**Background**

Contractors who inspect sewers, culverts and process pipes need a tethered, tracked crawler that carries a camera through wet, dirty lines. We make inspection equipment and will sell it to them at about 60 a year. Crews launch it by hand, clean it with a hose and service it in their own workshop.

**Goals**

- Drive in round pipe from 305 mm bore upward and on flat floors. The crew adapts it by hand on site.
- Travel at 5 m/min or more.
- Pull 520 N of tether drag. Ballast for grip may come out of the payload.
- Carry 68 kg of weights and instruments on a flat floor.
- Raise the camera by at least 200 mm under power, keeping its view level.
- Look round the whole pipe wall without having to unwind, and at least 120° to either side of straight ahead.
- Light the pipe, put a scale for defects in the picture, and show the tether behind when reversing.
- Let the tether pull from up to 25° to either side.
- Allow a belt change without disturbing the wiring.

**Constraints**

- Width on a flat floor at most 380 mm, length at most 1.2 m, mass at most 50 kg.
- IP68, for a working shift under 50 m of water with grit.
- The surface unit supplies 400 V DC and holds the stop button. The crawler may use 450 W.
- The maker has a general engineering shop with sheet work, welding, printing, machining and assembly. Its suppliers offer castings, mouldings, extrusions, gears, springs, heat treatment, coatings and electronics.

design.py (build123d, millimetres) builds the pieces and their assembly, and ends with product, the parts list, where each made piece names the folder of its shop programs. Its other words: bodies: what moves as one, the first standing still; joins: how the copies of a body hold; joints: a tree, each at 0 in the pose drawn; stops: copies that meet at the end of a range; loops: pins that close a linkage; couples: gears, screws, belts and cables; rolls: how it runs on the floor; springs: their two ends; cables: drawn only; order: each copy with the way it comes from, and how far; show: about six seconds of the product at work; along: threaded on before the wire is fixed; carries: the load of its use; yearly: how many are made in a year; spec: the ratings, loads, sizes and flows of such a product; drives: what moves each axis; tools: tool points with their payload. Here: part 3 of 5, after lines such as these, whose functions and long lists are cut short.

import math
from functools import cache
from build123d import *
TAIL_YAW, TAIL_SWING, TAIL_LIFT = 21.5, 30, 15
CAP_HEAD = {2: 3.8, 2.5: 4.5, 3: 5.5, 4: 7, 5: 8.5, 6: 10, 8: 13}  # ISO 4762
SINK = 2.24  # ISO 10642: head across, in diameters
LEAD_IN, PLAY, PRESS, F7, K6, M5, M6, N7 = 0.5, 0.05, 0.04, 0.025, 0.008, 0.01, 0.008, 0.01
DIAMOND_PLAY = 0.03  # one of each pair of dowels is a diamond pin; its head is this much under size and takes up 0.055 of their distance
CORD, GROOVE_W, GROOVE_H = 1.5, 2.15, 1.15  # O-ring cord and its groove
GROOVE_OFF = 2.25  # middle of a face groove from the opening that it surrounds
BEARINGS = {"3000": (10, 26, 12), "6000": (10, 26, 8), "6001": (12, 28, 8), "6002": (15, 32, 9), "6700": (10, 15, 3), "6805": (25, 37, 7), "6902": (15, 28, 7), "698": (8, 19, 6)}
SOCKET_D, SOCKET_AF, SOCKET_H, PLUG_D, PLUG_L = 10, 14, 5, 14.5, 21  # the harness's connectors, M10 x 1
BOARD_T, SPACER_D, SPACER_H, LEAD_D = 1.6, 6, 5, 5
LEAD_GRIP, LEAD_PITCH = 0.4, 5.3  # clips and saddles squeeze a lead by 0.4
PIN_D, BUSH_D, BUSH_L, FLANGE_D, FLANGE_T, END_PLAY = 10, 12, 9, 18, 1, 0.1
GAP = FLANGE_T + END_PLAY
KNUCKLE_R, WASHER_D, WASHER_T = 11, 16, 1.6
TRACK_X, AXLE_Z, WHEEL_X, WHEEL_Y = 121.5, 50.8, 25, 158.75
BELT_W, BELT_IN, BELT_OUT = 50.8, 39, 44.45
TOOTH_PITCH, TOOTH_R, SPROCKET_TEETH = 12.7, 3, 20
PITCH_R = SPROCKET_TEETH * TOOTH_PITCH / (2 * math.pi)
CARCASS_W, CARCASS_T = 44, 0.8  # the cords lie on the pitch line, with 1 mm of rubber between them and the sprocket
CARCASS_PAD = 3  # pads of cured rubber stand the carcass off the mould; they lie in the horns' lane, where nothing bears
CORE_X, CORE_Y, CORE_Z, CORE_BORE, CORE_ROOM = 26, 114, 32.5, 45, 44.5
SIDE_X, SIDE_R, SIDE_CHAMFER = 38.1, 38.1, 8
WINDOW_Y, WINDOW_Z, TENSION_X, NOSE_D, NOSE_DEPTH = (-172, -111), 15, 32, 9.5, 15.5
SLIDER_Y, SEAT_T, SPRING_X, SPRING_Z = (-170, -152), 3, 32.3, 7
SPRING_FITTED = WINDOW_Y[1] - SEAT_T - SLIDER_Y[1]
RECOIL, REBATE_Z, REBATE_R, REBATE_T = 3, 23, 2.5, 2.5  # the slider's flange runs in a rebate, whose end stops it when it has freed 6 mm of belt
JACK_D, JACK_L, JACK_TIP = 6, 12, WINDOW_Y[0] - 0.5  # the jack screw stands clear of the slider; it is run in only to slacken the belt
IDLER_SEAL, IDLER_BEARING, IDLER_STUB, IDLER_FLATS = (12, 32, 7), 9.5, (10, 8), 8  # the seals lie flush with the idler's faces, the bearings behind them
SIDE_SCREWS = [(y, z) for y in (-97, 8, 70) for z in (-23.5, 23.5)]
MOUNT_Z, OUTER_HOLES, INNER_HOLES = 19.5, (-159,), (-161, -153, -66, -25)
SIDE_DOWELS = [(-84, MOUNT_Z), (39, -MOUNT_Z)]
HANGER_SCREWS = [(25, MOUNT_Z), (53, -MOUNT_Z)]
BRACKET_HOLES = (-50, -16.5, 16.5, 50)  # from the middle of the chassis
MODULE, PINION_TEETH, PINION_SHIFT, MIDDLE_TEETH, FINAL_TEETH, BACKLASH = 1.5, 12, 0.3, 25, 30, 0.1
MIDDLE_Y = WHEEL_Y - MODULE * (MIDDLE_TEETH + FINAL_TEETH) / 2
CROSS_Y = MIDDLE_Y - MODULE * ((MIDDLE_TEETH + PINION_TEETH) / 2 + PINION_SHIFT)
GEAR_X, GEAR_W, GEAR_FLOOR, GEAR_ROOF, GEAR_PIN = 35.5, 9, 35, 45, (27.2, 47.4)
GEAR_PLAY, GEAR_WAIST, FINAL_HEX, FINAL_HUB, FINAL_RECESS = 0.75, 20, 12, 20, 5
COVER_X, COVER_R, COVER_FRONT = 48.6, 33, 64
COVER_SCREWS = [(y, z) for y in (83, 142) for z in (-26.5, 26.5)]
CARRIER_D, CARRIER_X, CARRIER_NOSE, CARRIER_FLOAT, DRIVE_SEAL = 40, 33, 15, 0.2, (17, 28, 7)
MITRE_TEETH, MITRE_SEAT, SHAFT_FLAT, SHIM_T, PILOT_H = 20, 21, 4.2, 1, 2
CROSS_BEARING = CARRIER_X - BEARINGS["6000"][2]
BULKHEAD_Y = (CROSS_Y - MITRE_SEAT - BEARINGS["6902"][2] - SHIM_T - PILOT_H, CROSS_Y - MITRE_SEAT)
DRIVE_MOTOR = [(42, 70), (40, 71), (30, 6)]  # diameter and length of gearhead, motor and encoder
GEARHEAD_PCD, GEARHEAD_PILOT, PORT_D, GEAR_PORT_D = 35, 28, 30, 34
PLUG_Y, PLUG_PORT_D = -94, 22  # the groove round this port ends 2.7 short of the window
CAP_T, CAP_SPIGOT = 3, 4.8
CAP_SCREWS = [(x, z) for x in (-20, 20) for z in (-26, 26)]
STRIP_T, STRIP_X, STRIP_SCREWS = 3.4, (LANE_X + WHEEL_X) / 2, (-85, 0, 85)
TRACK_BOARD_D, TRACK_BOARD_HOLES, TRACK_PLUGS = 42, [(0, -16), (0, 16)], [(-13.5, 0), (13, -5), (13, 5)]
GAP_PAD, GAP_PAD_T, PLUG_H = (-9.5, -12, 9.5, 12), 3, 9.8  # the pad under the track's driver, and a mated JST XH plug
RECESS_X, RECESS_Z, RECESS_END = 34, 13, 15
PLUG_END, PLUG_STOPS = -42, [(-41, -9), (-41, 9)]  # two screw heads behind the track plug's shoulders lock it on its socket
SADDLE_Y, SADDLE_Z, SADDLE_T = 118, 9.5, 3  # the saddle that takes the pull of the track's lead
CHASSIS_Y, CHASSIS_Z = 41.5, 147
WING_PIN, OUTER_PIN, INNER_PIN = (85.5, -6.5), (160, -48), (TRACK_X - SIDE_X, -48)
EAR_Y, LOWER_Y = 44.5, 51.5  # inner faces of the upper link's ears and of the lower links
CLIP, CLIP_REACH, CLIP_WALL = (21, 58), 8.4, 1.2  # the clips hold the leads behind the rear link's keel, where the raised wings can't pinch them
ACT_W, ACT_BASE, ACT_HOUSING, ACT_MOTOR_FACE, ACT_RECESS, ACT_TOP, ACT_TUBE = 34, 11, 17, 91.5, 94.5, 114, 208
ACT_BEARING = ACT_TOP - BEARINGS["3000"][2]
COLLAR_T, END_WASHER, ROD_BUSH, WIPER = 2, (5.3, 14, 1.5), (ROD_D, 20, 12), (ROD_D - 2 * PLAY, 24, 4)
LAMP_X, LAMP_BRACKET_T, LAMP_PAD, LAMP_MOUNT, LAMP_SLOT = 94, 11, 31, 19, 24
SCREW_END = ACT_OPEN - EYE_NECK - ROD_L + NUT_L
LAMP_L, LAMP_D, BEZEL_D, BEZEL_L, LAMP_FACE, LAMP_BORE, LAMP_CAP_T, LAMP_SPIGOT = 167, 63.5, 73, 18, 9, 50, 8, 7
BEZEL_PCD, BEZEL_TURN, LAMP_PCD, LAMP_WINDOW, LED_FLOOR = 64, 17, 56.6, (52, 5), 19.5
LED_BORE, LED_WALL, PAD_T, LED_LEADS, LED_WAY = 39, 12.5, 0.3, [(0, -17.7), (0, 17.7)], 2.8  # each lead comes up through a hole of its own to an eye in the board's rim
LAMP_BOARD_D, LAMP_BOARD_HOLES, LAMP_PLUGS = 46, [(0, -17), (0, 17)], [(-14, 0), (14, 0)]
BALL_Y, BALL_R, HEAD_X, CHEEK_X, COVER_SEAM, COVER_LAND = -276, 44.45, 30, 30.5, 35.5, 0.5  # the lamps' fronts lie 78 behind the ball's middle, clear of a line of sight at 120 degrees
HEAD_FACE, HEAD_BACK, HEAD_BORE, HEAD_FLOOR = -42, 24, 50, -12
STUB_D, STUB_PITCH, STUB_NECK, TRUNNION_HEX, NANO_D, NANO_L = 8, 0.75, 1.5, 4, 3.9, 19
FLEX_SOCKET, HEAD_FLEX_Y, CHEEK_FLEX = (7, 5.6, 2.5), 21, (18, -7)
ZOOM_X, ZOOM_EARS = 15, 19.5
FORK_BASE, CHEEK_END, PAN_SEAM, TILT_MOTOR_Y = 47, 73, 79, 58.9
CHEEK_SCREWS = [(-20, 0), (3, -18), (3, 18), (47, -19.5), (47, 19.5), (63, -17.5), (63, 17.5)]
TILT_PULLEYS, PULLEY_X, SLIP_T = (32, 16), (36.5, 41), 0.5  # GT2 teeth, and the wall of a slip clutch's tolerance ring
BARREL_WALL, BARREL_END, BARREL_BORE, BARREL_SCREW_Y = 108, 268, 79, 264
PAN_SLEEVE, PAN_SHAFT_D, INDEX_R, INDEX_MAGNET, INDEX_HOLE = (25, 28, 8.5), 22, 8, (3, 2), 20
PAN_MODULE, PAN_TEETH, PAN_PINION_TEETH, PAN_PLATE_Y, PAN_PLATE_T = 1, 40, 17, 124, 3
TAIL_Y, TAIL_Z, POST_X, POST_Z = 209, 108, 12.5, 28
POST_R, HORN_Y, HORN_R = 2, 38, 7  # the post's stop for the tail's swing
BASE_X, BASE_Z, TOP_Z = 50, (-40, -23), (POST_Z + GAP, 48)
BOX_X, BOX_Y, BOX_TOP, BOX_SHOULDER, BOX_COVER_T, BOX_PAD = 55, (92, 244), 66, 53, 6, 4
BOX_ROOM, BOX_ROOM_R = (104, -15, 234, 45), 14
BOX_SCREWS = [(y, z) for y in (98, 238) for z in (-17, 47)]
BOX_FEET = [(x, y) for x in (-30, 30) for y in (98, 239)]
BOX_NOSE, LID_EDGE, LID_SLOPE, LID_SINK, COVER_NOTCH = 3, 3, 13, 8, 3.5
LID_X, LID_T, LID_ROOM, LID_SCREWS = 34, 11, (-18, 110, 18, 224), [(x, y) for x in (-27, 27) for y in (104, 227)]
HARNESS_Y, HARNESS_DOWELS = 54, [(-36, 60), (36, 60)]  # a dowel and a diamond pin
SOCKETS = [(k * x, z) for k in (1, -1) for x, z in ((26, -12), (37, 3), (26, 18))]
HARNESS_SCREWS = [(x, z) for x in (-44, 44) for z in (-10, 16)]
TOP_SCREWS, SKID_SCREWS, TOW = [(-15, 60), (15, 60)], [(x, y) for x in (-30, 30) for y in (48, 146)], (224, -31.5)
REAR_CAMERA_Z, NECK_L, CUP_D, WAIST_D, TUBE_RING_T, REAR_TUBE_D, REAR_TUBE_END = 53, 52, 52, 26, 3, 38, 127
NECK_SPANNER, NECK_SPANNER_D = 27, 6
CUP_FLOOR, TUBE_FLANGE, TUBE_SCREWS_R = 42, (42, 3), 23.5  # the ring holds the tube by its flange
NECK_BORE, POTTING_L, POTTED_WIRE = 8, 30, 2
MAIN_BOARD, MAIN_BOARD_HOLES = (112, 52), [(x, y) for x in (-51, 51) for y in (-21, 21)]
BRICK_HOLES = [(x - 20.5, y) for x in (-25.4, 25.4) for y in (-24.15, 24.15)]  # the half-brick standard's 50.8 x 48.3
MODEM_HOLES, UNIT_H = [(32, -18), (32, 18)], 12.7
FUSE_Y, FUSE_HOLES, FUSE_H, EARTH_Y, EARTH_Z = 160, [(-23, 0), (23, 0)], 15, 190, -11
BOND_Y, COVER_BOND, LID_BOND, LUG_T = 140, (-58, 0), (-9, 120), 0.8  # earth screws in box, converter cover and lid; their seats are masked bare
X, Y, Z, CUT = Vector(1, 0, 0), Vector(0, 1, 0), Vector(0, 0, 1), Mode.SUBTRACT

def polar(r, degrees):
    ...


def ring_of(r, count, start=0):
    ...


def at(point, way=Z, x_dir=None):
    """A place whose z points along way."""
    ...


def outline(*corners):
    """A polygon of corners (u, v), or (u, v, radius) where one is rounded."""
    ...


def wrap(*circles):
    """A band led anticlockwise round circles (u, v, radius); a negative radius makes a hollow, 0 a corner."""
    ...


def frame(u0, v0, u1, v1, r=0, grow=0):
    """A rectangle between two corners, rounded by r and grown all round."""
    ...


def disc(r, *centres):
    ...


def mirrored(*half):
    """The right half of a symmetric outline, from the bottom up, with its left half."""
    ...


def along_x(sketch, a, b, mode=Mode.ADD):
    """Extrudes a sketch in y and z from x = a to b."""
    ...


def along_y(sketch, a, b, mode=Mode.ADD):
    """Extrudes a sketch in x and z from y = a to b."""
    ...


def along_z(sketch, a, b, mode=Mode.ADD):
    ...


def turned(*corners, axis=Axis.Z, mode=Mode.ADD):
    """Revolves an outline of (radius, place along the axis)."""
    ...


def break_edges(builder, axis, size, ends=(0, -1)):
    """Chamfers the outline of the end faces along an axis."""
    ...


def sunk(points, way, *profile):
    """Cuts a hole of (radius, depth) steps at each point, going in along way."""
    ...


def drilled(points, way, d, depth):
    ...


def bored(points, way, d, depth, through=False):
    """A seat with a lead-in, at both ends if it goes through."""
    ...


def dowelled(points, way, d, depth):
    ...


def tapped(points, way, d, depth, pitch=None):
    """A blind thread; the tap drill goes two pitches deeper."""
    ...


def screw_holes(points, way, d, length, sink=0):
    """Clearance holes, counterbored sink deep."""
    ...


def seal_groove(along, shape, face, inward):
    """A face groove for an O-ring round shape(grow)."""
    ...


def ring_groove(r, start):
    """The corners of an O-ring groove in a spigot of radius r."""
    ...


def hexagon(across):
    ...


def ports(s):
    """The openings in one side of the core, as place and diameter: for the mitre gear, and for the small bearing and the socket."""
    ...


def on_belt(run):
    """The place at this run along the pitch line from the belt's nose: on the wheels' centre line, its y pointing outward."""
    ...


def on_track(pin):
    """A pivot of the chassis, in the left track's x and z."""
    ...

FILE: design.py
# ======== Tail
def horn(swing):
    """The circles that the post's horn is drawn round, swung each way: from its root on the left to its root on the right."""
    root = (POST_X - POST_R) * math.sqrt(2)
    return [(*polar(r, a), size) for r, a, size in ((root, 45 - swing, POST_R), (HORN_Y, 90 - swing, HORN_R), (HORN_Y, 90 + swing, HORN_R), (root, 135 + swing, POST_R))]


def make_post():
    left, tip, _, right = horn(0)
    with BuildPart() as p:
        along_z(frame(-POST_X, -POST_X, POST_X, POST_X, POST_R), -POST_Z, POST_Z)
        along_z(wrap(left, tip, right), -POST_Z, BASE_Z[1])
        bored([(-POST_X, 0, 0)], X, BUSH_D, 2 * POST_X, through=True)
        for k in (-1, 1):
            tapped([(0, 0, k * POST_Z)], Z * -k, 8, 15.5)
    return p.part


def make_top_plate():
    low, high = TOP_Z
    with BuildPart() as p:
        along_z(wrap((0, 0, 15), (39, 50, 6), (45, BOX_Y[0] - 0.2, 0), (-45, BOX_Y[0] - 0.2, 0), (-39, 50, 6)), low, high)
        break_edges(p, Axis.Z, 0.6, [-1])
        bored([(0, 0, low)], Z, BUSH_D, high - low)
        along_z(disc(8.5), low + 10.7, high, CUT)
        screw_holes([(x, y, high) for x, y in TOP_SCREWS], -Z, 5, high - low, 6)
        dowelled([(x, y, low) for x, y in HARNESS_DOWELS], Z, 4, 6)
    return p.part


def make_base_plate():
    (low, high), tongue = BASE_Z, -POST_Z - GAP
    with BuildPart() as p:
        along_z(wrap((0, 0, 15), (BASE_X - 10, 52, 10), (BASE_X - 2, BOX_Y[1] - 2, 2), (2 - BASE_X, BOX_Y[1] - 2, 2), (10 - BASE_X, 52, 10)), low, high)
        break_edges(p, Axis.Z, 1.5, [0])
        along_z(frame(-BASE_X, -20, BASE_X, 26), tongue, high, CUT)
        along_z(wrap(*horn(TAIL_SWING)[:2], (0, 9, 37), *horn(TAIL_SWING)[2:]), tongue, high, CUT)  # the post's horn swings between its flanks
        bored([(0, 0, tongue)], -Z, BUSH_D, tongue - low)
        along_z(disc(8.5), low, low + 0.3, CUT)
        screw_holes([(x, y, low) for x, y in BOX_FEET], Z, 4, high - low, 5)
        drilled([(x, y, low) for x, y in SKID_SCREWS], Z, 6, high - low)
        dowelled([(x, y, high) for x, y in HARNESS_DOWELS], -Z, 4, 6)
        for k in (-1, 1):
            tapped([(k * BASE_X, *TOW)], X * -k, 8, 15)
            tapped([(k * BASE_X, TOW[0] - 19, TOW[1])], X * -k, 5, 8)
    return p.part


def make_skid():
    top, thick = BASE_Z[0], 18
    with BuildPart() as p:
        along_z(frame(-38, 16, 38, 172, 12), top - thick, top)
        break_edges(p, Axis.Z, 9, [0])
        screw_holes([(x, y, top - thick) for x, y in SKID_SCREWS], Z, 6, thick, 9)
    return p.part


def box_room(grow=0):
    return frame(*BOX_ROOM, BOX_ROOM_R, grow)


def lid_room(grow=0):
    return frame(*LID_ROOM, 7, grow)


def harness_room(grow=0):
    return wrap(*[(x, z, SOCKET_D / 2 + 0.5 + grow) for x, z in SOCKETS[:3] + SOCKETS[:2:-1]])


def make_box():
    (front, back), wall, floor = BOX_Y, BOX_X - BOX_COVER_T, BASE_Z[1]
    with BuildPart() as p:
        along_y(outline(*mirrored((wall, floor), (wall, BOX_SHOULDER), (BOX_X, BOX_SHOULDER), (BOX_X, BOX_TOP - 9), (BOX_X - 9, BOX_TOP))), front, back)
        along_x(outline((front, BOX_TOP - BOX_NOSE), (front + BOX_NOSE, BOX_TOP), (front, BOX_TOP)), -BOX_X, BOX_X, CUT)
        along_x(box_room(), -BOX_X, BOX_X, CUT)
        along_z(lid_room(), BOX_ROOM[3] - BOX_ROOM_R, BOX_TOP, CUT)
        seal_groove(along_z, lid_room, BOX_TOP, -1)
        for s in (-1, 1):
            seal_groove(along_x, box_room, s * wall, -s)
            tapped([(s * wall, y, z) for y, z in BOX_SCREWS], X * -s, 4, 10)
        tapped([(x, y, BOX_TOP) for x, y in LID_SCREWS], -Z, 4, 10)
        tapped([(x, y, floor) for x, y in BOX_FEET], Z, 4, 9.5)
        tapped([(x, front, z) for x, z in HARNESS_SCREWS], Y, 4, 8.5)
        drilled([(0, front, 8)], Y, 22, 16)  # the harness's leads
        drilled([(0, back, REAR_CAMERA_Z)], -Y, 16, 24)  # M16 x 1.5
        seal_groove(along_y, lambda grow: disc(8 + grow, (0, REAR_CAMERA_Z)), back, -1)
        drilled([(0, back, 12)], -Y, 20, 14)  # M20 x 1.5 for the tether socket
        for y in (EARTH_Y, BOND_Y):
            along_x(Pos(y, 0) * outline(*mirrored((22, BOX_ROOM[1] - 1), (22, BOX_ROOM[1]), (16, BOX_ROOM[1], 8), (8, EARTH_Z, 8))), -7, 7)  # the earth screws' bosses
            tapped([(0, y, EARTH_Z)], -Z, 4, 6.5)
    return p.part


def box_middle():
    y0, z0, y1, z1 = BOX_ROOM
    return (y0 + y1) / 2, (z0 + z1) / 2


def cover_features(p, holes):
    """A side cover about the middle of the box's opening, z inward from the joint."""
    (y, z), floor = box_middle(), BASE_Z[1]
    along_z(frame(BOX_Y[0] - y, floor - z, BOX_Y[1] - y, BOX_SHOULDER - 0.2 - z, 2), -BOX_COVER_T, 0)
    break_edges(p, Axis.Z, 1.5, [0])
    along_z(Pos(-y, -z) * box_room(-0.15), 0, BOX_PAD)
    for a, b in [(a - y, b - z) for a, b in BOX_SCREWS]:
        u, v = math.copysign(1, a), math.copysign(1, b)
        along_z(frame(a - 4.5 * u, b - 4.5 * v, a + 15 * u, b + 15 * v, 4.5), -BOX_COVER_T, COVER_NOTCH - BOX_COVER_T, CUT)
        screw_holes([(a, b, -BOX_COVER_T)], Z, 4, BOX_COVER_T)
    tapped([(a, b, BOX_PAD) for a, b in holes], -Z, 3, 6.5)


def make_board_cover():
    with BuildPart() as p:
        cover_features(p, MAIN_BOARD_HOLES)
        mirror(about=Plane.YZ, mode=Mode.REPLACE)
    return p.part


def make_converter_cover():
    with BuildPart() as p:
        cover_features(p, BRICK_HOLES + MODEM_HOLES)
        tapped([(*COVER_BOND, BOX_PAD)], -Z, 4, 6.5)
    return p.part


def make_box_lid():
    """Crowned across, and sloped in front."""
    front, back, top, rise = BOX_Y[0] + BOX_NOSE, BOX_Y[1] - 7, BOX_TOP + LID_T, LID_T - LID_EDGE
    crown = (LID_X ** 2 + rise ** 2) / (2 * rise)
    with BuildPart() as p:
        along_z(frame(-LID_X, front, LID_X, back, 3), BOX_TOP, top + 1)
        along_y(disc(crown, (0, top - crown)), front, back, Mode.INTERSECT)
        along_x(outline((front, BOX_TOP + LID_EDGE), (front + 2 * LID_SLOPE, top + rise), (front, top + rise)), -LID_X, LID_X, CUT)
        tapped([(*LID_BOND, BOX_TOP)], Z, 4, 6.5)
        tapped([(0, FUSE_Y + y, BOX_TOP) for y, _ in FUSE_HOLES], Z, 3, 6)
        screw_holes([(x, y, BOX_TOP + LID_T) for x, y in LID_SCREWS], -Z, 4, LID_T, LID_SINK)
    return p.part


def make_harness_block():
    wall = BOX_X - BOX_COVER_T
    with BuildPart() as p:
        along_y(frame(-wall, BASE_Z[1], wall, TOP_Z[0], 2), HARNESS_Y, BOX_Y[0])
        along_y(harness_room(), HARNESS_Y + 12, BOX_Y[0], CUT)
        seal_groove(along_y, harness_room, BOX_Y[0], -1)
        drilled([(x, HARNESS_Y, z) for x, z in SOCKETS], Y, SOCKET_D, 12)
        screw_holes([(x, HARNESS_Y, z) for x, z in HARNESS_SCREWS], Y, 4, BOX_Y[0] - HARNESS_Y)
        tapped([(x, y, TOP_Z[0]) for x, y in TOP_SCREWS], -Z, 5, 14)
        for z, way in ((BASE_Z[1], Z), (TOP_Z[0], -Z)):
            dowelled([(x, y, z) for x, y in HARNESS_DOWELS], way, 4, 6.5)  # they line up the two bushes of the tail's joint
    return p.part


def camera_neck_blank():
    """Along z from the box's back; the stud is threaded M16 x 1.5."""
    bore, waist, rim, seat, recess, ledge = NECK_BORE / 2, WAIST_D / 2, CUP_D / 2, REAR_TUBE_D / 2, TUBE_FLANGE[0] / 2 + 0.1, NECK_L - TUBE_FLANGE[1]
    with BuildPart() as p:
        turned((bore, -14), (7, -14), (8, -13), (8, -3), (6.8, -3), (6.8, 0), (19, 0), (19, 9), (waist, 9), (waist, 33), (rim, 46), (rim, NECK_L - 0.3), (rim - 0.3, NECK_L),
               (recess + 0.3, NECK_L), (recess, NECK_L - 0.3), (recess, ledge), (seat + LEAD_IN, ledge), (seat, ledge - LEAD_IN), (seat, CUP_FLOOR), (bore, CUP_FLOOR))
    return p.part


def tube_screws():
    return ring_of(TUBE_SCREWS_R, 4, 45)

def make_camera_neck():
    with BuildPart() as p:
        add(camera_neck_blank())
        for k in (-1, 1):
            drilled([(k * WAIST_D / 2, 0, NECK_SPANNER)], X * -k, NECK_SPANNER_D, 5)  # for a pin spanner
        drilled([(x, y, NECK_L) for x, y in tube_screws()], -Z, 2.5, NECK_L - CUP_FLOOR)  # M2.5
    return p.part


def make_camera_tube():
    """Along the neck's z; its flange lies between the neck's ledge and the ring."""
    r, flange, ledge, foot = (REAR_TUBE_D - PLAY) / 2, TUBE_FLANGE[0] / 2, NECK_L - TUBE_FLANGE[1], CUP_FLOOR + 0.2
    with BuildPart() as p:
        turned((15, foot), (r - LEAD_IN, foot), (r, foot + LEAD_IN), *ring_groove(r, CUP_FLOOR + 2), (r, ledge), (flange, ledge), (flange, NECK_L), (r, NECK_L),
               (r, REAR_TUBE_END, 2), (0, REAR_TUBE_END), (0, REAR_TUBE_END - 4), (15, REAR_TUBE_END - 4))
    return p.part


def tube_ring_blank():
    bore, rim = REAR_TUBE_D / 2 + 0.1, CUP_D / 2
    with BuildPart() as p:
        turned((bore + 0.3, 0), (rim - 0.3, 0), (rim, 0.3), (rim, TUBE_RING_T - 0.3), (rim - 0.3, TUBE_RING_T), (bore, TUBE_RING_T), (bore, 0.3))
    return p.part


def make_tube_ring():
    with BuildPart() as p:
        add(tube_ring_blank())
        screw_holes([(x, y, 0) for x, y in tube_screws()], Z, 2.5, TUBE_RING_T)
    return p.part


def make_main_board():
    w, h = MAIN_BOARD
    with BuildPart() as p:
        along_z(frame(-w / 2, -h / 2, w / 2, h / 2, 5) - disc(1.6, *MAIN_BOARD_HOLES), 0, BOARD_T)
    return p.part


# ======== Bought parts, drawn to their catalogue sizes
def key_socket(d, top, depth):
    across = {2: 1.5, 2.5: 2, 3: 2.5, 4: 3, 5: 4, 6: 5, 8: 6}[d]
    along_z(hexagon(across), top - depth, top, CUT)


def shank(d, length):
    return (0, -length), (0.4 * d, -length), (d / 2, 0.1 * d - length)


def make_screw(d, length):
    r = CAP_HEAD[d] / 2
    with BuildPart() as p:
        turned(*shank(d, length), (d / 2, 0), (r, 0), (r, 0.9 * d), (r - 0.1 * d, d), (0, d))
        key_socket(d, d, 0.55 * d)
    return p.part


def make_button_screw(d, length):
    r, high = {4: 3.8, 5: 4.75, 6: 5.25, 8: 7}[d], 0.55 * d
    with BuildPart() as p:
        turned(*shank(d, length), (d / 2, 0), (r, 0), (r, 0.15 * high), (0.7 * r, high, 0.4 * d), (0, high))
        key_socket({4: 3, 5: 4, 6: 5, 8: 6}[d], high, 0.6 * high)
    return p.part


def make_countersunk_screw(d, length):
    r = SINK * d / 2
    with BuildPart() as p:
        turned(*shank(d, length), (d / 2, d / 2 - r), (r, 0), (0, 0))
        key_socket(2.5, 0, 1.1)
    return p.part


def make_set_screw(d, length):
    with BuildPart() as p:
        turned(*shank(d, length), (d / 2, 0), (0, 0))
        key_socket({3: 2, 4: 2.5, 5: 3, 6: 4, 8: 5}[d], 0, 1.5)
    return p.part


def make_shoulder_screw():
    r = (PIN_D - PLAY) / 2
    with BuildPart() as p:
        turned(*shank(8, 13), (4, 0), (r, 0), (r, 12), (8, 12), (8, 19), (0, 19))
        key_socket(6, 19, 3.5)
    return p.part


def make_tube(bore, outside, length):
    """Washers, spacers, sleeves, plain bushes, lip seals, pins and windows."""
    with BuildPart() as p:
        turned((bore / 2, 0), (outside / 2, 0), (outside / 2, length), (bore / 2, length))
    return p.part


def make_diamond_pin(d, length, shank_length):
    """Its head is relieved toward x, which points to the round dowel, and bears on two lands."""
    with BuildPart() as p:
        along_z(disc((d - DIAMOND_PLAY) / 2), shank_length, length)
        along_z(outline(*mirrored((0.07 * d, -0.6 * d), (0.4 * d, 0), (0.07 * d, 0.6 * d))), shank_length, length, Mode.INTERSECT)
        along_z(disc((d + M6) / 2), 0, shank_length)
    return p.part


def make_flanged_bush():
    with BuildPart() as p:
        turned((PIN_D / 2, FLANGE_T - BUSH_L), (BUSH_D / 2, FLANGE_T - BUSH_L), (BUSH_D / 2, 0), (FLANGE_D / 2, 0), (FLANGE_D / 2, FLANGE_T), (PIN_D / 2, FLANGE_T))
    return p.part


def make_ring(bearing, outer):
    bore, outside, width = BEARINGS[bearing]
    middle = bore + 0.32 * (outside - bore)
    return make_tube(middle + 0.6, outside, width) if outer else make_tube(bore, middle, width)


def make_o_ring(bore, cord):
    with BuildPart() as p:
        Torus((bore + cord) / 2, cord / 2)
    return p.part


def laid_bore(shape):
    """The bore of the O-ring that fills the groove round shape without stretching."""
    return round(shape(GROOVE_OFF).face().outer_wire().length / math.pi - CORD)


def make_laid_o_ring(shape):
    """An O-ring as it lies in the groove round shape."""
    path = shape(GROOVE_OFF).face().outer_wire()
    with BuildPart() as p:
        with BuildSketch(Plane(origin=path @ 0, z_dir=path % 0)):
            Circle(CORD / 2)
        sweep(path=path)
    return p.part


def make_thin_nut():
    with BuildPart() as p:
        along_z(hexagon(16) - disc(5), 0, 5)
    return p.part


def make_lock_nut():
    with BuildPart() as p:
        turned((5, 0), (9, 0), (9, 2.7), (6.75, 4), (5, 4))
        along_z(Sketch() + [Rot(0, 0, turn) * frame(7, -1.5, 10, 1.5) for turn in range(0, 360, 90)], 0, 4, CUT)
    return p.part


def make_retaining_ring():
    ears = [(x, 12.6) for x in (-3.2, 3.2)]
    with BuildPart() as p:
        along_z(disc(12.8, (0, -0.5)) + disc(2.1, *ears) - disc(10.5) - frame(-1, 0, 1, 16) - disc(1, *ears), 0, 1.2)
    return p.part


def make_belt_carcass():
    band = lambda r: wrap((-WHEEL_Y, 0, r), (WHEEL_Y, 0, r))
    with BuildPart() as p:
        along_x(band(PITCH_R + CARCASS_T / 2) - band(PITCH_R - CARCASS_T / 2), -CARCASS_W / 2, CARCASS_W / 2)
        pad, lands = frame(-CARCASS_PAD / 2, BELT_IN - 1, CARCASS_PAD / 2, PITCH_R), round((4 * WHEEL_Y + math.tau * PITCH_R) / TOOTH_PITCH)
        along_x((Sketch() + [on_belt((k + 0.5) * TOOTH_PITCH) * pad for k in range(0, lands, 2)]) - band(BELT_IN), -CARCASS_PAD, CARCASS_PAD)
    return p.part


def make_earth_lug():
    with BuildPart() as p:
        along_z(disc(4) + frame(-2, 0, 2, 9) - disc(2.15), 0, LUG_T)
        along_y(disc(1.8, (0, 1.9)), 7, 14)
    return p.part


def make_standoff():
    """Its stud points to -z."""
    high = PAN_PLATE_Y - BARREL_WALL
    with BuildPart() as p:
        along_z(hexagon(5.5), 0, high)
        along_z(disc(1.5), -6, 0)
        along_z(disc(1.5), high - 7, high, CUT)
    return p.part


def make_block(shape, thick):
    """Pads and small moulded parts."""
    with BuildPart() as p:
        along_z(shape, 0, thick)
    return p.part


def make_flex_socket():
    """The flat cable goes into the slit at x = 0."""
    long, wide, high = FLEX_SOCKET
    with BuildPart() as p:
        along_z(frame(0, -wide / 2, long, wide / 2), 0, high)
        along_z(frame(0, -2.15, 3, 2.15), (high - 0.3) / 2, (high + 0.3) / 2, CUT)
    return p.part


def make_wear_sleeve():
    shaft, outside, length = PAN_SLEEVE
    bore = shaft + PLAY
    with BuildPart() as p:
        turned((bore / 2, 0), (outside / 2, 0), (outside / 2, length - 1), (outside / 2 - 0.4, length), (bore / 2, length))
    return p.part


def make_gearmotor(steps, shaft, holes=(), thread=0, pilot=0, socket=False):
    """The case behind its face at z = 0, as (diameter, length) steps."""
    with BuildPart() as p:
        start = 0
        for d, length in steps:
            along_z(disc(d / 2), start - length, start)
            start -= length
        if pilot:
            along_z(disc((pilot - PLAY) / 2), 0, PILOT_H)
        if socket:
            along_z(disc(NANO_D / 2), start, start + 4, CUT)
        along_z(disc(shaft / 2 + 0.1), -4, PILOT_H, CUT)
        if holes:
            along_z(disc(thread / 2, *holes), -2.2 * thread, 0, CUT)
    return p.part


def make_motor_shaft(d, length, flat, start=1.5):
    with BuildPart() as p:
        along_z(disc(d / 2), -3.9, length)
        along_z(frame(flat, -d, d, d), start, length, CUT)
    return p.part


def make_mitre_gear(*hub):
    """Its apex is the origin, and a gap lies on its x axis. hub: the corners of the hub at -z, from its end."""
    r, c, toe = MODULE * MITRE_TEETH / 2, math.sqrt(0.5), 0.7
    cone = lambda h, f=1: ((r + h * c) * f, (h * c - r) * f)
    tip, root = MODULE, -1.25 * MODULE
    gap = [(1.3 * tip, 2.25), (0.5 * tip, 1.62), (0, 1.27), (-0.6 * tip, 0.97), (root, 0.72)]
    with BuildPart() as p:
        turned((0, hub[0][1]), *hub, (hub[-1][0], cone(root - 1)[1]), cone(root - 1), cone(tip), cone(tip, toe), cone(root - 1, toe), (0, cone(root - 1, toe)[1]))
        section = lambda f: Wire.make_polygon([(cone(h, f)[0], w * f, cone(h, f)[1]) for h, w in gap + [(h, -w) for h, w in reversed(gap)]])
        space = Solid.make_loft([section(1.05), section(0.6)], ruled=True)
        add([Rot(0, 0, k * 360 / MITRE_TEETH) * space for k in range(MITRE_TEETH)], mode=CUT)
        along_z(disc(5) - frame(SHAFT_FLAT, -5, 6, 5), hub[0][1], 0, CUT)
    return p.part


def make_motor_mitre_gear():
    """Its hub runs in the bulkhead's bearing, and the shoulder sets it from the apex."""
    seat, end = (15 - F7) / 2, -MITRE_SEAT - BEARINGS["6902"][2]
    return make_mitre_gear((seat - LEAD_IN, end), (seat, end + LEAD_IN), (seat, -MITRE_SEAT), (9, -MITRE_SEAT))


def make_cross_mitre_gear():
    """Its back lies on the inner ring of the cross shaft's bearing."""
    return make_mitre_gear((7, -CROSS_BEARING), (7, 0.5 - CROSS_BEARING), (10, 0.5 - CROSS_BEARING))


def make_track_socket():
    with BuildPart() as p:
        along_x(frame(WINDOW_Y[1] + 2, -12.5, -82, 12.5, 4), -46, -RECESS_X)
        along_x(frame(-82, -8, -74, 8), -43, -37)
        along_x(disc(5, (PLUG_Y, 0)), -RECESS_X, -19.5)
    return p.part


def make_track_plug():
    with BuildPart() as p:
        along_x(outline((-82, -12.5), (-52, -12.5, 3), (PLUG_END, -5), (PLUG_END, 5), (-52, 12.5, 3), (-82, 12.5)), -46, -RECESS_X - 0.2)
        along_x(frame(-82, -7.95, -74, 7.95), -42.95, -37.05, CUT)
    return p.part


def make_socket(thread, across, high):
    """A bulkhead socket: its stem below z = 0, its coupling thread of the same size above the hexagon."""
    with BuildPart() as p:
        along_z(hexagon(across), 0, high)
        along_z(disc(thread / 2), -8, high + 6)
    return p.part


def make_plug(thread, d, length):
    with BuildPart() as p:
        turned((thread / 2, 0), (d / 2, 0), (d / 2, 0.62 * length), (4, length), (0, length), (0, 6.5), (thread / 2, 6.5))
    return p.part


def make_lead_screw():
    """Its lower end is threaded for the lock nut, and has a D bore for the motor's shaft; its top is tapped for the end washer."""
    seat, end, shoulder = (10 + K6) / 2, ACT_BEARING - 5, ACT_TOP + COLLAR_T
    with BuildPart() as p:
        turned((0, end), (5, end), (5, ACT_BEARING + 1), (seat, ACT_BEARING + 1.5), (seat, shoulder), (6, shoulder), (6, SCREW_END), (0, SCREW_END))
        along_z(disc(2.5) - frame(2, -3, 3, 3), end, end + 10, CUT)
        along_z(disc(2.5), SCREW_END - 12, SCREW_END, CUT)
    return p.part


def make_pulley(teeth, bore, flat=None):
    r, width = teeth / math.pi - 0.25, PULLEY_X[1] - PULLEY_X[0]
    with BuildPart() as p:
        turned((0, 0), (r + 1.2, 0), (r + 1.2, 0.6), (r, 0.6), (r, width), (0, width))
        along_z(disc(bore / 2) - frame(flat or bore / 2 + 1, -bore, bore, bore), 0, width, CUT)
    return p.part


def make_tilt_belt():
    band = lambda grow: wrap(*[(y, 0, teeth / math.pi - 0.25 + grow) for y, teeth in zip((0, TILT_MOTOR_Y), TILT_PULLEYS)])
    with BuildPart() as p:
        along_x(band(1) - band(0), PULLEY_X[0] + 0.8, PULLEY_X[1] - 0.2)
    return p.part


def make_zoom_block():
    with BuildPart() as p:
        along_y(frame(-ZOOM_X, -ZOOM_X, ZOOM_X, ZOOM_X, 3), HEAD_FLOOR, 28)
        along_y(wrap((-ZOOM_EARS, 0, 3.5), (ZOOM_EARS, 0, 3.5)) - disc(1.45, (-ZOOM_EARS, 0), (ZOOM_EARS, 0)), HEAD_FLOOR, HEAD_FLOOR + 2)
        turned((0, -27), (5, -27), (5, -29), (7, -29), (7, -30.5), (8.5, -30.5), (8.5, -31.5), (12, -31.5), (12, HEAD_FLOOR), (0, HEAD_FLOOR), axis=Axis.Y)
    return p.part


def make_slip_ring():
    with BuildPart() as p:
        along_z(disc(14.5) - disc(1.7, (-11.5, 0), (11.5, 0)), 0, 2)
        along_z(disc(7.75), 2, 26)
        along_z(disc(5.05), 0, 4, CUT)
    return p.part


def make_slip_ring_rotor():
    with BuildPart() as p:
        along_z(disc(4.95), -15, 3.9)
    return p.part


def make_cob_led():
    """Two solder eyes, insulated from the board's core, lie in the rim round the emitter."""
    r, face = LED_BORE / 2 - 0.2, LED_FLOOR - 1.5
    with BuildPart() as p:
        turned((0, face - 0.7), (16, face - 0.7), (16, face), (r, face), (r, LED_FLOOR - PAD_T), (0, LED_FLOOR - PAD_T))
        along_z(disc(1.4, *LED_LEADS), face - 0.3, face)
        along_z(disc(0.7, *LED_LEADS), face - 0.3, LED_FLOOR, CUT)
    return p.part


def make_thermal_pad():
    with BuildPart() as p:
        along_z(disc(LED_BORE / 2 - 0.2) - disc(LED_WAY / 2 + 0.3, *LED_LEADS), LED_FLOOR - PAD_T, LED_FLOOR)
    return p.part


def make_module(holes, w, h, high):
    """A boxed unit on z = 0, screwed down through its feet."""
    x = sum(a for a, _ in holes) / len(holes)
    with BuildPart() as p:
        along_z(frame(x - w / 2, -h / 2, x + w / 2, h / 2, 2), 0, high)
        along_z(disc(3.5, *holes), 3, high, CUT)
        along_z(disc(1.7, *holes), 0, 3, CUT)
    return p.part


def make_rear_camera():
    with BuildPart() as p:
        turned((0, 0), (14.9, 0), (14.9, 12), (13.5, 12), (13.5, 32), (14.7, 32), (14.7, 35), (13.5, 35), (13.5, 54), (14.7, 54), (14.7, 76), (8, 76), (8, 79), (0, 79))
    return p.part


def make_rope_eye():
    """A swaged eye; its rope leaves along x."""
    with BuildPart() as p:
        along_z(disc(8) + frame(0, -3, 16, 3) - disc(4.2), 0, 3)
        along_x(disc(3.8, (0, 1.5)), 14, 38)
    return p.part


def make_clip(leads):
    """A P-clip; its leads lie side by side along x."""
    high = LEAD_D - LEAD_GRIP
    room = lambda grow: frame(CLIP_REACH - LEAD_D / 2, CLIP_WALL, CLIP_REACH + LEAD_D / 2 + (leads - 1) * LEAD_PITCH, CLIP_WALL + high, 2, grow)
    with BuildPart() as p:
        along_z(frame(-4.5, -5, CLIP_REACH, 5) - disc(2.2), 0, CLIP_WALL)
        along_y(room(CLIP_WALL) - room(0), -5, 5)
    return p.part


def make_saddle():
    """Its lead runs along y."""
    r, high = LEAD_D / 2, LEAD_D - LEAD_GRIP
    with BuildPart() as p:
        along_z(wrap((-SADDLE_Z, 0, 4.5), (SADDLE_Z, 0, 4.5)) - disc(2.2, (-SADDLE_Z, 0), (SADDLE_Z, 0)), 0, SADDLE_T)
        along_y(outline(*mirrored((r + 2, 0), (r + 2, high + 2, 4))), -4.5, 4.5)
        along_y(outline(*mirrored((r, 0), (r, high, 2))), -4.5, 4.5, CUT)
    return p.part


def make_potting():
    with BuildPart() as p:
        along_z(disc((NECK_BORE - PLAY) / 2) - disc(POTTED_WIRE / 2 + 0.01, *ring_of(POTTED_WIRE, 2)), 0, POTTING_L)
    return p.part


# ======== Putting it together
# Screws and threaded ends are set with thread locker. The crew sets the stop screws and the jack screws, which have a nylon patch, and the clamp nut.
# Bearing rings, dowels and the cross shaft's mitre gear have transition fits; bushes, lip seals and spring pins are sold oversize and drawn as fitted. All are listed as pressed
places, bodies, joins = {}, {"chassis": []}, []


def copies(piece, shape):
    return [place * shape for place in places[piece]]


class Bench:
    """A unit that is built in its own frame, step by step. Each way is the side that a piece comes from."""

    def __init__(self, name, frame, body):
        self.name, self.frame, self.body, self.steps = name, frame, body, []

    def aside(self, name, body=None, frame=Location()):
        return Bench(f"{self.name} {name}", self.frame * frame, body or self.body)

    def point(self, p):
        return [round(v, 4) for v in (self.frame * Pos(*p)).position]

    def way(self, v):
        return [round(a - b, 4) for a, b in zip((self.frame * Pos(*v)).position, self.frame.position)]

    def via(self, p, way, body=None):
        """A point on a cable's way."""
        return [body or self.body, self.point(p), self.way(Vector(way).normalized())]

    def copy(self, piece, place, body=None):
        places.setdefault(piece, []).append(self.frame * place)
        name = f"{piece}-{len(places[piece])}"
        bodies.setdefault(body or self.body, []).append(name)
        return name

    def step(self, names, way, travel, **more):
        self.steps.append({"put": names, **({"from": self.way(way), "travel": travel} if way else {}), **more})

    def put(self, piece, *spots, way=None, travel=30, body=None, join=None, **more):
        names = [self.copy(piece, spot, body) for spot in spots or [Location()]]
        self.step(names, way, travel, **more)
        joins.extend([name, *join] for name in names if join)
        return names[0]

    def unit(self, fixed, moving, spot, body, way=None, travel=30, turn=0):
        """The two parts of a bought unit; the second moves with body."""
        names = [self.copy(fixed, spot), self.copy(moving, spot * Rot(0, 0, turn), body)]
        self.step(names, way, travel)
        return names

    def fit(self, group, way=None, travel=60, **more):
        self.steps.append({"group": group.name, "steps": group.steps})
        self.step(["@" + group.name], way, travel, **more)

    def screws(self, kind, d, length, points, way, body=None, sunk=0):
        return self.put(f"{kind} M{d}x{length}", *[at(p, way) for p in points], way=way, travel=length + sunk + 2, body=body)

    def bearing(self, size, point, axis, way, housing, turning, travel=25):
        """Its outer ring is pressed into housing; returns the inner ring."""
        outer, inner = self.unit(f"Bearing {size} outer", f"Bearing {size} inner", at(point, axis), turning, way, travel)
        joins.append([outer, housing, "press"])
        return inner

    def dowels(self, size, first, second, way, host):
        """A round dowel and a diamond pin, pressed into host."""
        self.put(f"Dowel {size}", at(first, way), way=way, join=(host, "press"))
        self.put(f"Diamond pin {size}", at(second, way, Vector(first) - Vector(second)), way=way, join=(host, "press"))

    def bushes(self, middle, axis, half, host):
        for k in (-1, 1):
            self.put("Flanged bush", at(Vector(middle) + axis * k * half, axis * k), way=axis * k, travel=BUSH_L + 1, join=(host, "press"))

    def pin(self, piece, middle, axis, half, body):
        """A pivot pin with a washer and a screw at each end."""
        self.put(piece, at(middle, axis), way=axis, travel=2 * half + 2, body=body)
        for k in (-1, 1):
            self.put("Pivot washer", at(Vector(middle) + axis * k * half, axis * k), way=axis * k, travel=4, body=body)
            self.screws("Button screw", 6, 12, [Vector(middle) + axis * k * (half + WASHER_T)], axis * k, body)

    def board(self, piece, spot, holes, spacer="Spacer", high=SPACER_H):
        """Returns a bench on the board's upper face."""
        way = spot.z_axis.direction
        self.put(spacer, *[spot * Pos(x, y) for x, y in holes], way=way, travel=8)
        self.put(piece, spot * Pos(0, 0, high), way=way, travel=10)
        self.screws("Screw", 3, high + 5, [(spot * Pos(x, y, high + BOARD_T)).position for x, y in holes], way)
        return self.aside("board", frame=spot * Pos(0, 0, high + BOARD_T))


joints, loops, couples, drives, stops, springs, cables = [], [], [], [], [], [], []


def lead(d, *through, finish="black rubber"):
    cables.append({"d": d, "finish": finish, "through": list(through)})


def loop(first, bends, last):
    """A free run between two held points of a lead, through bends given as bench and place."""
    points = [Vector(p) for p in (first[1], *[bench.point(p) for bench, p in bends], last[1])]
    ways = [(b - a).normalized() + (c - b).normalized() for a, b, c in zip(points, points[1:], points[2:])]
    return [first, *[robot.via(p, way, bench.body) for (bench, _), p, way in zip(bends, points[1:], ways)], last]


def pins(board, plug, pitch, count, turn=0, way=Z):
    """The first two pins of a plug."""
    return tuple(board.via(Vector(*plug) + Vector(*polar(pitch * (k - (count - 1) / 2), turn)), way) for k in (0, 1))


def pair(d, *through):
    """Two wires side by side, across the plane of their first bend; at a plug each has its pin."""
    ways = [Vector((spot[0] if isinstance(spot, tuple) else spot)[2]) for spot in through]
    across = next((a.cross(b) for a, b in zip(ways, ways[1:]) if a.cross(b).length > 0.1), ways[0].cross(X)).normalized() * (d / 2 + 0.02)
    for k, finish in enumerate(("red plastic", "black plastic")):
        lead(d, *[spot[k] if isinstance(spot, tuple) else [spot[0], list(Vector(spot[1]) + across * (1 - 2 * k)), spot[2]] for spot in through], finish=finish)


def through_board(board, socket, plug, ways):
    """From a bulkhead socket's stem under a round board, through its middle and down onto the first two ways of a plug."""
    x, y = plug[0], plug[1] + 2 - ways
    pair(1.8, socket, board.via((0, 0, 5), Z), board.via((x / 2, y / 2, 5 + abs(x) / 2), (x, y, 0)), board.via((x, y, 5), -Z), pins(board, plug, 2, ways, 90, -Z))


def hinge(bench, name, on, point, axis, moves=None, **more):
    joints.append({"name": name, "type": "hinge", "on": on, "moves": moves or name, "at": bench.point(point), "axis": bench.way(axis), **more})


def in_groove(face, inward):
    """Where the middle of an O-ring lies in a face groove."""
    return face + inward * (GROOVE_H - CORD / 2)


def core_cap(t, k):
    """The front cap carries the driver board, which gives its heat to the brass through a pad."""
    group, spot = t.aside("rear cap" if k > 0 else "front cap"), at((0, k * CORE_Y, 0), Y * -k, -X)
    cap = group.put("Core cap", spot)
    group.put("O-ring 42.5x1.5", spot * Pos(0, 0, 1.1 + GROOVE_W / 2), in_place="opened")
    if k < 0:
        group.put("Gap pad", spot * Pos(0, 0, CAP_SPIGOT), way=Y, join=(cap, "glue"))
        board = group.board("Track board", spot * Pos(0, 0, CAP_SPIGOT), TRACK_BOARD_HOLES, "Short spacer", GAP_PAD_T)
        # The leads are 60 longer than drawn: they are plugged before the cap goes on, and lie coiled round the encoder
        x, y, bend = TRACK_PLUGS[0][0], TRACK_PLUGS[0][1] - 2.5, 4.5
        pair(1.5, t.via((-19.5, PLUG_Y, 0), X), board.via((0, y, PLUG_H + bend), -X), board.via((x + bend, y, PLUG_H + bend), -X), board.via((x, y, PLUG_H), -Z), pins(board, TRACK_PLUGS[0], 2.5, 4, 90, -Z))
        for plug in TRACK_PLUGS[1:]:
            pair(1.5, board.via((*plug, 0), Z), t.via((-plug[0], BULKHEAD_Y[0] - sum(length for _, length in DRIVE_MOTOR), plug[1]), Y))
    t.fit(group, Y * k, 25)
    t.screws("Countersunk screw", 3, 10, [(x, k * (CORE_Y + CAP_T - 0.1), z) for x, z in CAP_SCREWS], Y * k)


def close_side(t, s, core, group):
    t.dowels("5x16", *[(s * (CORE_X - 6), y, z) for y, z in SIDE_DOWELS], X * s, core)
    for y, d in ports(s):
        t.put(f"O-ring {d + 2 * GROOVE_OFF - CORD:g}x1.5", at((in_groove(s * CORE_X, -s), y, 0), X), way=X * s)
    t.fit(group, X * s, 80)
    t.screws("Screw", 5, 16, [(s * (SIDE_X - 5.6), y, z) for y, z in SIDE_SCREWS], X * s, sunk=6)


def build_sprocket(group, spot, track):
    """The sprocket on its shaft, with a bearing carrier pressed onto each end; the whole slips into the sides."""
    wheel = group.put("Sprocket", spot)
    shaft = group.put("Sprocket shaft", spot, way=X, travel=70)
    pin_way = spot.x_axis.direction
    group.put("Spring pin", at(Vector(0, WHEEL_Y, 0) - pin_way * 20, pin_way), way=pin_way, travel=65, join=(wheel, "press"))
    for s in (-1, 1):
        end, out = group.aside("outer carrier" if s > 0 else "inner carrier", track), X * s
        carrier = end.put("Bearing carrier", at((0, WHEEL_Y, 0), out))
        end.put("O-ring 37.5x1.5", at((s * (28.5 + GROOVE_W / 2), WHEEL_Y, 0), out), in_place="opened")
        end.put("Drive seal", at((s * CARRIER_NOSE, WHEEL_Y, 0), out), way=-out, join=(carrier, "press"))
        joins.append([end.bearing("6002", (s * (CARRIER_X - BEARINGS["6002"][2]), WHEEL_Y, 0), out, out, carrier, group.body), shaft, "press"])
        group.fit(end, out, 30)
    return wheel


def build_outer_side(group, cross, inner_side):
    """The cross shaft is fitted on the bench, where its mitre gear is pressed home against the bearing."""
    side = group.put("Outer side")
    group.put("Dowel 8x20", at((GEAR_PIN[0], MIDDLE_Y, 0), X), way=X, join=(side, "press"))
    ring = group.bearing("6000", (CROSS_BEARING, CROSS_Y, 0), X, -X, side, cross)
    pinion = group.put("Pinion shaft", at((0, CROSS_Y, 0), X, -Y), way=X, travel=80, body=cross)
    mitre = group.put("Cross mitre gear", at((0, CROSS_Y, 0), -X, -Y), way=-X, travel=60, body=cross, join=(pinion, "press"))
    joins.extend([part, pinion, "press"] for part in (ring, group.bearing("698", (-CORE_X, CROSS_Y, 0), -X, -X, inner_side, cross)))
    return pinion, mitre


def tensioner(side, s, slide):
    """Slider, springs and seat are squeezed in a vice and pushed into a side's window from its inner face. Returns the slider."""
    group, flip = side.aside("tensioner"), Rot(0, 90 - 90 * s, 0)
    slider = group.put("Slider", flip, body=slide)
    for z in (-SPRING_Z, SPRING_Z):
        front, back = [(s * SPRING_X, y, z) for y in (SLIDER_Y[1], SLIDER_Y[1] + SPRING_FITTED)]
        springs.append({"copy": group.put("Tension spring", at(front, Y), way=Y, travel=10), "from": [side.body, side.point(back)], "to": [slide, side.point(front)]})
    group.put("Spring seat", flip, way=Y, travel=10)
    side.fit(group, X * -s, 20)
    side.screws("Set screw", JACK_D, JACK_L, [(s * TENSION_X, JACK_TIP - JACK_L, 0)], -Y, sunk=13)
    return slider

def build_track(hand, s):
    """The right track is the left one turned over."""
    body, sprocket, middle, cross, motor, idler, slide = [f"{hand} {n}" for n in ("track", "drive", "middle gear", "cross shaft", "motor", "idler", "recoil")]
    upright = Pos(s * TRACK_X, 0, AXLE_Z)
    t = Bench(body, upright * Rot(0, 90 - 90 * s, 0), body)
    core = t.put("Track core")
    on_motor = at((0, BULKHEAD_Y[0], 0), Y)
    case, output = t.unit("Drive gearmotor", "Drive gearmotor shaft", on_motor, motor, -Y, 200, turn=180 / MITRE_TEETH)
    t.screws("Screw", 4, 16, [(x, BULKHEAD_Y[1], z) for x, z in ring_of(GEARHEAD_PCD / 2, 4, 45)], Y, sunk=46)
    t.put("Shim ring", on_motor * Pos(0, 0, PILOT_H), way=Y, travel=60)
    ring = t.bearing("6902", (0, BULKHEAD_Y[0] + PILOT_H + SHIM_T, 0), Y, Y, core, motor, travel=60)
    first = t.put("Motor mitre gear", at((0, CROSS_Y, 0), Y) * Rot(0, 0, 180 / MITRE_TEETH), way=Y, travel=60, body=motor)
    joins.extend([first, part, "glue"] for part in (ring, output))  # it slides in by hand with retaining compound, so nothing presses on the gearhead; the flat drives
    core_cap(t, 1)
    for k in (-1, 1):
        t.put("Wear strip", *[at((x, 0, k * CORE_Z), Z * k) for x in (-STRIP_X, STRIP_X)], way=Z * k)
        t.screws("Countersunk screw", 3, 8, [(x, y, k * (CORE_Z + STRIP_T - 0.4)) for x in (-STRIP_X, STRIP_X) for y in STRIP_SCREWS], Z * k)
    group = t.aside("inner side")
    inner_side = group.put("Inner side")
    group.put("Track socket", way=-X)
    group.put("Thin nut M10", at((-CORE_X, PLUG_Y, 0), X, Z), way=X, travel=10)
    slider = tensioner(group, -1, slide)
    close_side(t, -1, core, group)
    core_cap(t, -1)

    group, on_axle = t.aside("sprocket", sprocket), at((0, WHEEL_Y, 0), X, Z)
    wheel = build_sprocket(group, on_axle, body)
    t.fit(group, X, 70)
    group = t.aside("idler", idler)
    roller = group.put("Idler", at((0, -WHEEL_Y, 0), X))
    axle = group.put("Idler axle", at((0, -WHEEL_Y, 0), X, Z), way=X, travel=65, body=slide)
    for k in (-1, 1):
        joins.append([group.bearing("6001", (k * IDLER_BEARING, -WHEEL_Y, 0), X * k, X * k, roller, slide, travel=30), axle, "press"])
        group.put("Idler seal", at((k * WHEEL_X, -WHEEL_Y, 0), X * -k), way=X * k, join=(roller, "press"))
    t.fit(group, X, 70)
    # With the jack screws run in, both wheels are laid in the belt and go on with it, its slack runs lifted over the wear strips. To change it, only cover, final gear and outer side come off
    group = t.aside("belt")
    belt = group.put("Belt", in_place="poured", join=(group.put("Belt carcass"), "overmould"))  # laid up on both sides of it, pressed and cured
    t.fit(group, in_place="opened")
    group = t.aside("outer side")
    pinion, second = build_outer_side(group, cross, inner_side)
    tensioner(group, 1, slide)
    close_side(t, 1, core, group)

    group = t.aside("middle gear", middle)
    between = group.put("Middle gear", at((GEAR_X, MIDDLE_Y, 0), X, Y))
    group.put("Gear bush", at((GEAR_X - 0.4, MIDDLE_Y, 0), X), way=X, join=(between, "press"))
    t.fit(group, X)
    final, floor = t.put("Final gear", on_axle * Pos(0, 0, GEAR_X), way=X, body=sprocket), GEAR_X + GEAR_W - FINAL_RECESS
    t.put("Pivot washer", on_axle * Pos(0, 0, floor), way=X, travel=8, body=sprocket)
    t.screws("Button screw", 6, 12, [(floor + WASHER_T, WHEEL_Y, 0)], X, sprocket)
    group = t.aside("cover")
    group.put("Warning sign", at((COVER_X, 112.5, 0), X, Y * s), way=X, travel=10, join=(group.put("Gear cover"), "glue"))  # upright on both tracks
    group.put("Gear cover O-ring", at((in_groove(SIDE_X, 1), 0, 0), X), way=-X)
    t.fit(group, X)
    t.screws("Screw", 4, 16, [(COVER_X - 4.5, y, z) for y, z in COVER_SCREWS], X, sunk=5)
    t.put("Test plug", at((COVER_X, WHEEL_Y, 0), X), way=X)

    group = t.aside("hanger")
    group.bushes((on_track(OUTER_PIN)[0], CHASSIS_Y, s * on_track(OUTER_PIN)[1]), Y, EAR_Y - GAP, group.put(f"{hand.title()} hanger"))
    t.fit(group, X)
    t.screws("Screw", 6, 14, [(on_track(OUTER_PIN)[0] + KNUCKLE_R - 6.4, y, s * z) for y, z in HANGER_SCREWS], X, sunk=7)
    group = t.aside("bracket", frame=at((-SIDE_X, CHASSIS_Y, s * on_track(INNER_PIN)[1]), Z * s, -X))
    group.bushes((0, 0, 0), Y, LOWER_Y - GAP, group.put("Inner bracket"))
    t.fit(group, -X)
    t.screws("Screw", 6, 14, [(6.4 - SIDE_X - KNUCKLE_R, CHASSIS_Y + y, s * MOUNT_Z) for y in BRACKET_HOLES[:3]], -X, sunk=7)
    t.put("Track plug", way=Y, travel=10, join=(f"Track socket-{len(places['Track socket'])}", "press"))  # its rubber grips the socket's pins
    t.screws("Screw", 4, 6, [(-RECESS_X, y, z) for y, z in PLUG_STOPS], -X)
    t.put("Lead saddle", at((-SIDE_X, SADDLE_Y, 0), -X, Z), way=-X, travel=10)
    t.screws("Button screw", 4, 10, [(-SIDE_X - SADDLE_T, SADDLE_Y, k * SADDLE_Z) for k in (-1, 1)], -X)

    joints.append({"name": slide, "type": "slide", "on": body, "moves": slide, "at": t.point((0, -WHEEL_Y, 0)), "axis": t.way(Y), "range": [0, RECOIL]})
    stops.extend([{"joint": slide, "at": 0, "between": [roller, belt]}, {"joint": slide, "at": RECOIL, "between": [slider, inner_side]}])
    hinge(t, idler, slide, (0, -WHEEL_Y, 0), X * s)
    for name, y in ((sprocket, WHEEL_Y), (middle, MIDDLE_Y), (cross, CROSS_Y)):
        hinge(t, name, body, (0, y, 0), X * s)
    hinge(t, motor, body, (0, CROSS_Y, 0), Y)
    couples.extend([{"follows": middle, "drive": sprocket, "ratio": -FINAL_TEETH / MIDDLE_TEETH, "between": [between, final]},
                    {"follows": cross, "drive": middle, "ratio": -MIDDLE_TEETH / PINION_TEETH, "between": [pinion, between]},
                    {"follows": motor, "drive": cross, "ratio": s, "between": [first, second]},
                    {"follows": idler, "drive": sprocket, "between": [roller, wheel], "belt": belt}])
    drives.append({"joint": sprocket, "by": [case, output], "rated": 13, "peak": 20, "speed": 150})
    return t


def build_lamp(carrier, hand, s):
    lamp = carrier.aside(f"{hand} lamp", frame=at((s * LAMP_X, -LAMP_PAD - LAMP_L, 0), Y) * Rot(0, 0, -s * BEZEL_TURN))
    body, face = lamp.put("Lamp body"), LAMP_L - LAMP_CAP_T
    lamp.put("COB LED", way=-Z, join=(lamp.put("Thermal pad", way=-Z, join=(body, "glue")), "glue"))
    lamp.put("Reflector", way=-Z, join=(body, "press"))
    lamp.put("Red O-ring 41x3.5", Pos(0, 0, LAMP_FACE + 2.7 - 1.75), way=-Z)
    lamp.put("Lamp window", Pos(0, 0, LAMP_FACE - LAMP_WINDOW[1]), way=-Z)
    lamp.put("Bezel", way=-Z)
    lamp.screws("Screw", 3, 20, [(x, y, 4) for x, y in ring_of(BEZEL_PCD / 2, 4)], -Z, sunk=4)
    group = lamp.aside("cap")
    group.put("Lamp cap")
    group.put("O-ring 47.5x1.5", Pos(0, 0, face - LAMP_SPIGOT + 2.5 + GROOVE_W / 2), in_place="opened")
    group.put("Socket", Pos(0, 0, LAMP_L), way=Z)
    board = group.board("Lamp board", at((0, 0, face - LAMP_SPIGOT), -Z), LAMP_BOARD_HOLES)
    through_board(board, lamp.via((0, 0, face), -Z), LAMP_PLUGS[0], 4)
    # The LED's leads are 60 longer than drawn, so that they are plugged before the cap goes on
    pair(1.2, pins(board, LAMP_PLUGS[1], 2, 2, 90), *[tuple(lamp.via((x, -y, z), -Z) for x, y in LED_LEADS) for z in (40, LED_FLOOR - 1.8)])
    lamp.fit(group, Z)
    lamp.screws("Screw", 2.5, 12, [(x, y, LAMP_L - 2.8) for x, y in ring_of(LAMP_PCD / 2, 4, 45)], Z, sunk=3)
    return lamp


def close_cheek(bench, s):
    bench.put("Cheek O-ring", at((in_groove(s * COVER_SEAM, -s), 0, 0), X), way=X * s, body="fork")
    bench.put("Cheek cover", Rot(0, 90 - 90 * s, 0), way=X * s, body="fork")
    bench.screws("Screw", 2.5, 6, [(s * (COVER_SEAM + 1.6), y, z) for y, z in CHEEK_SCREWS], X * s, "fork", sunk=6)
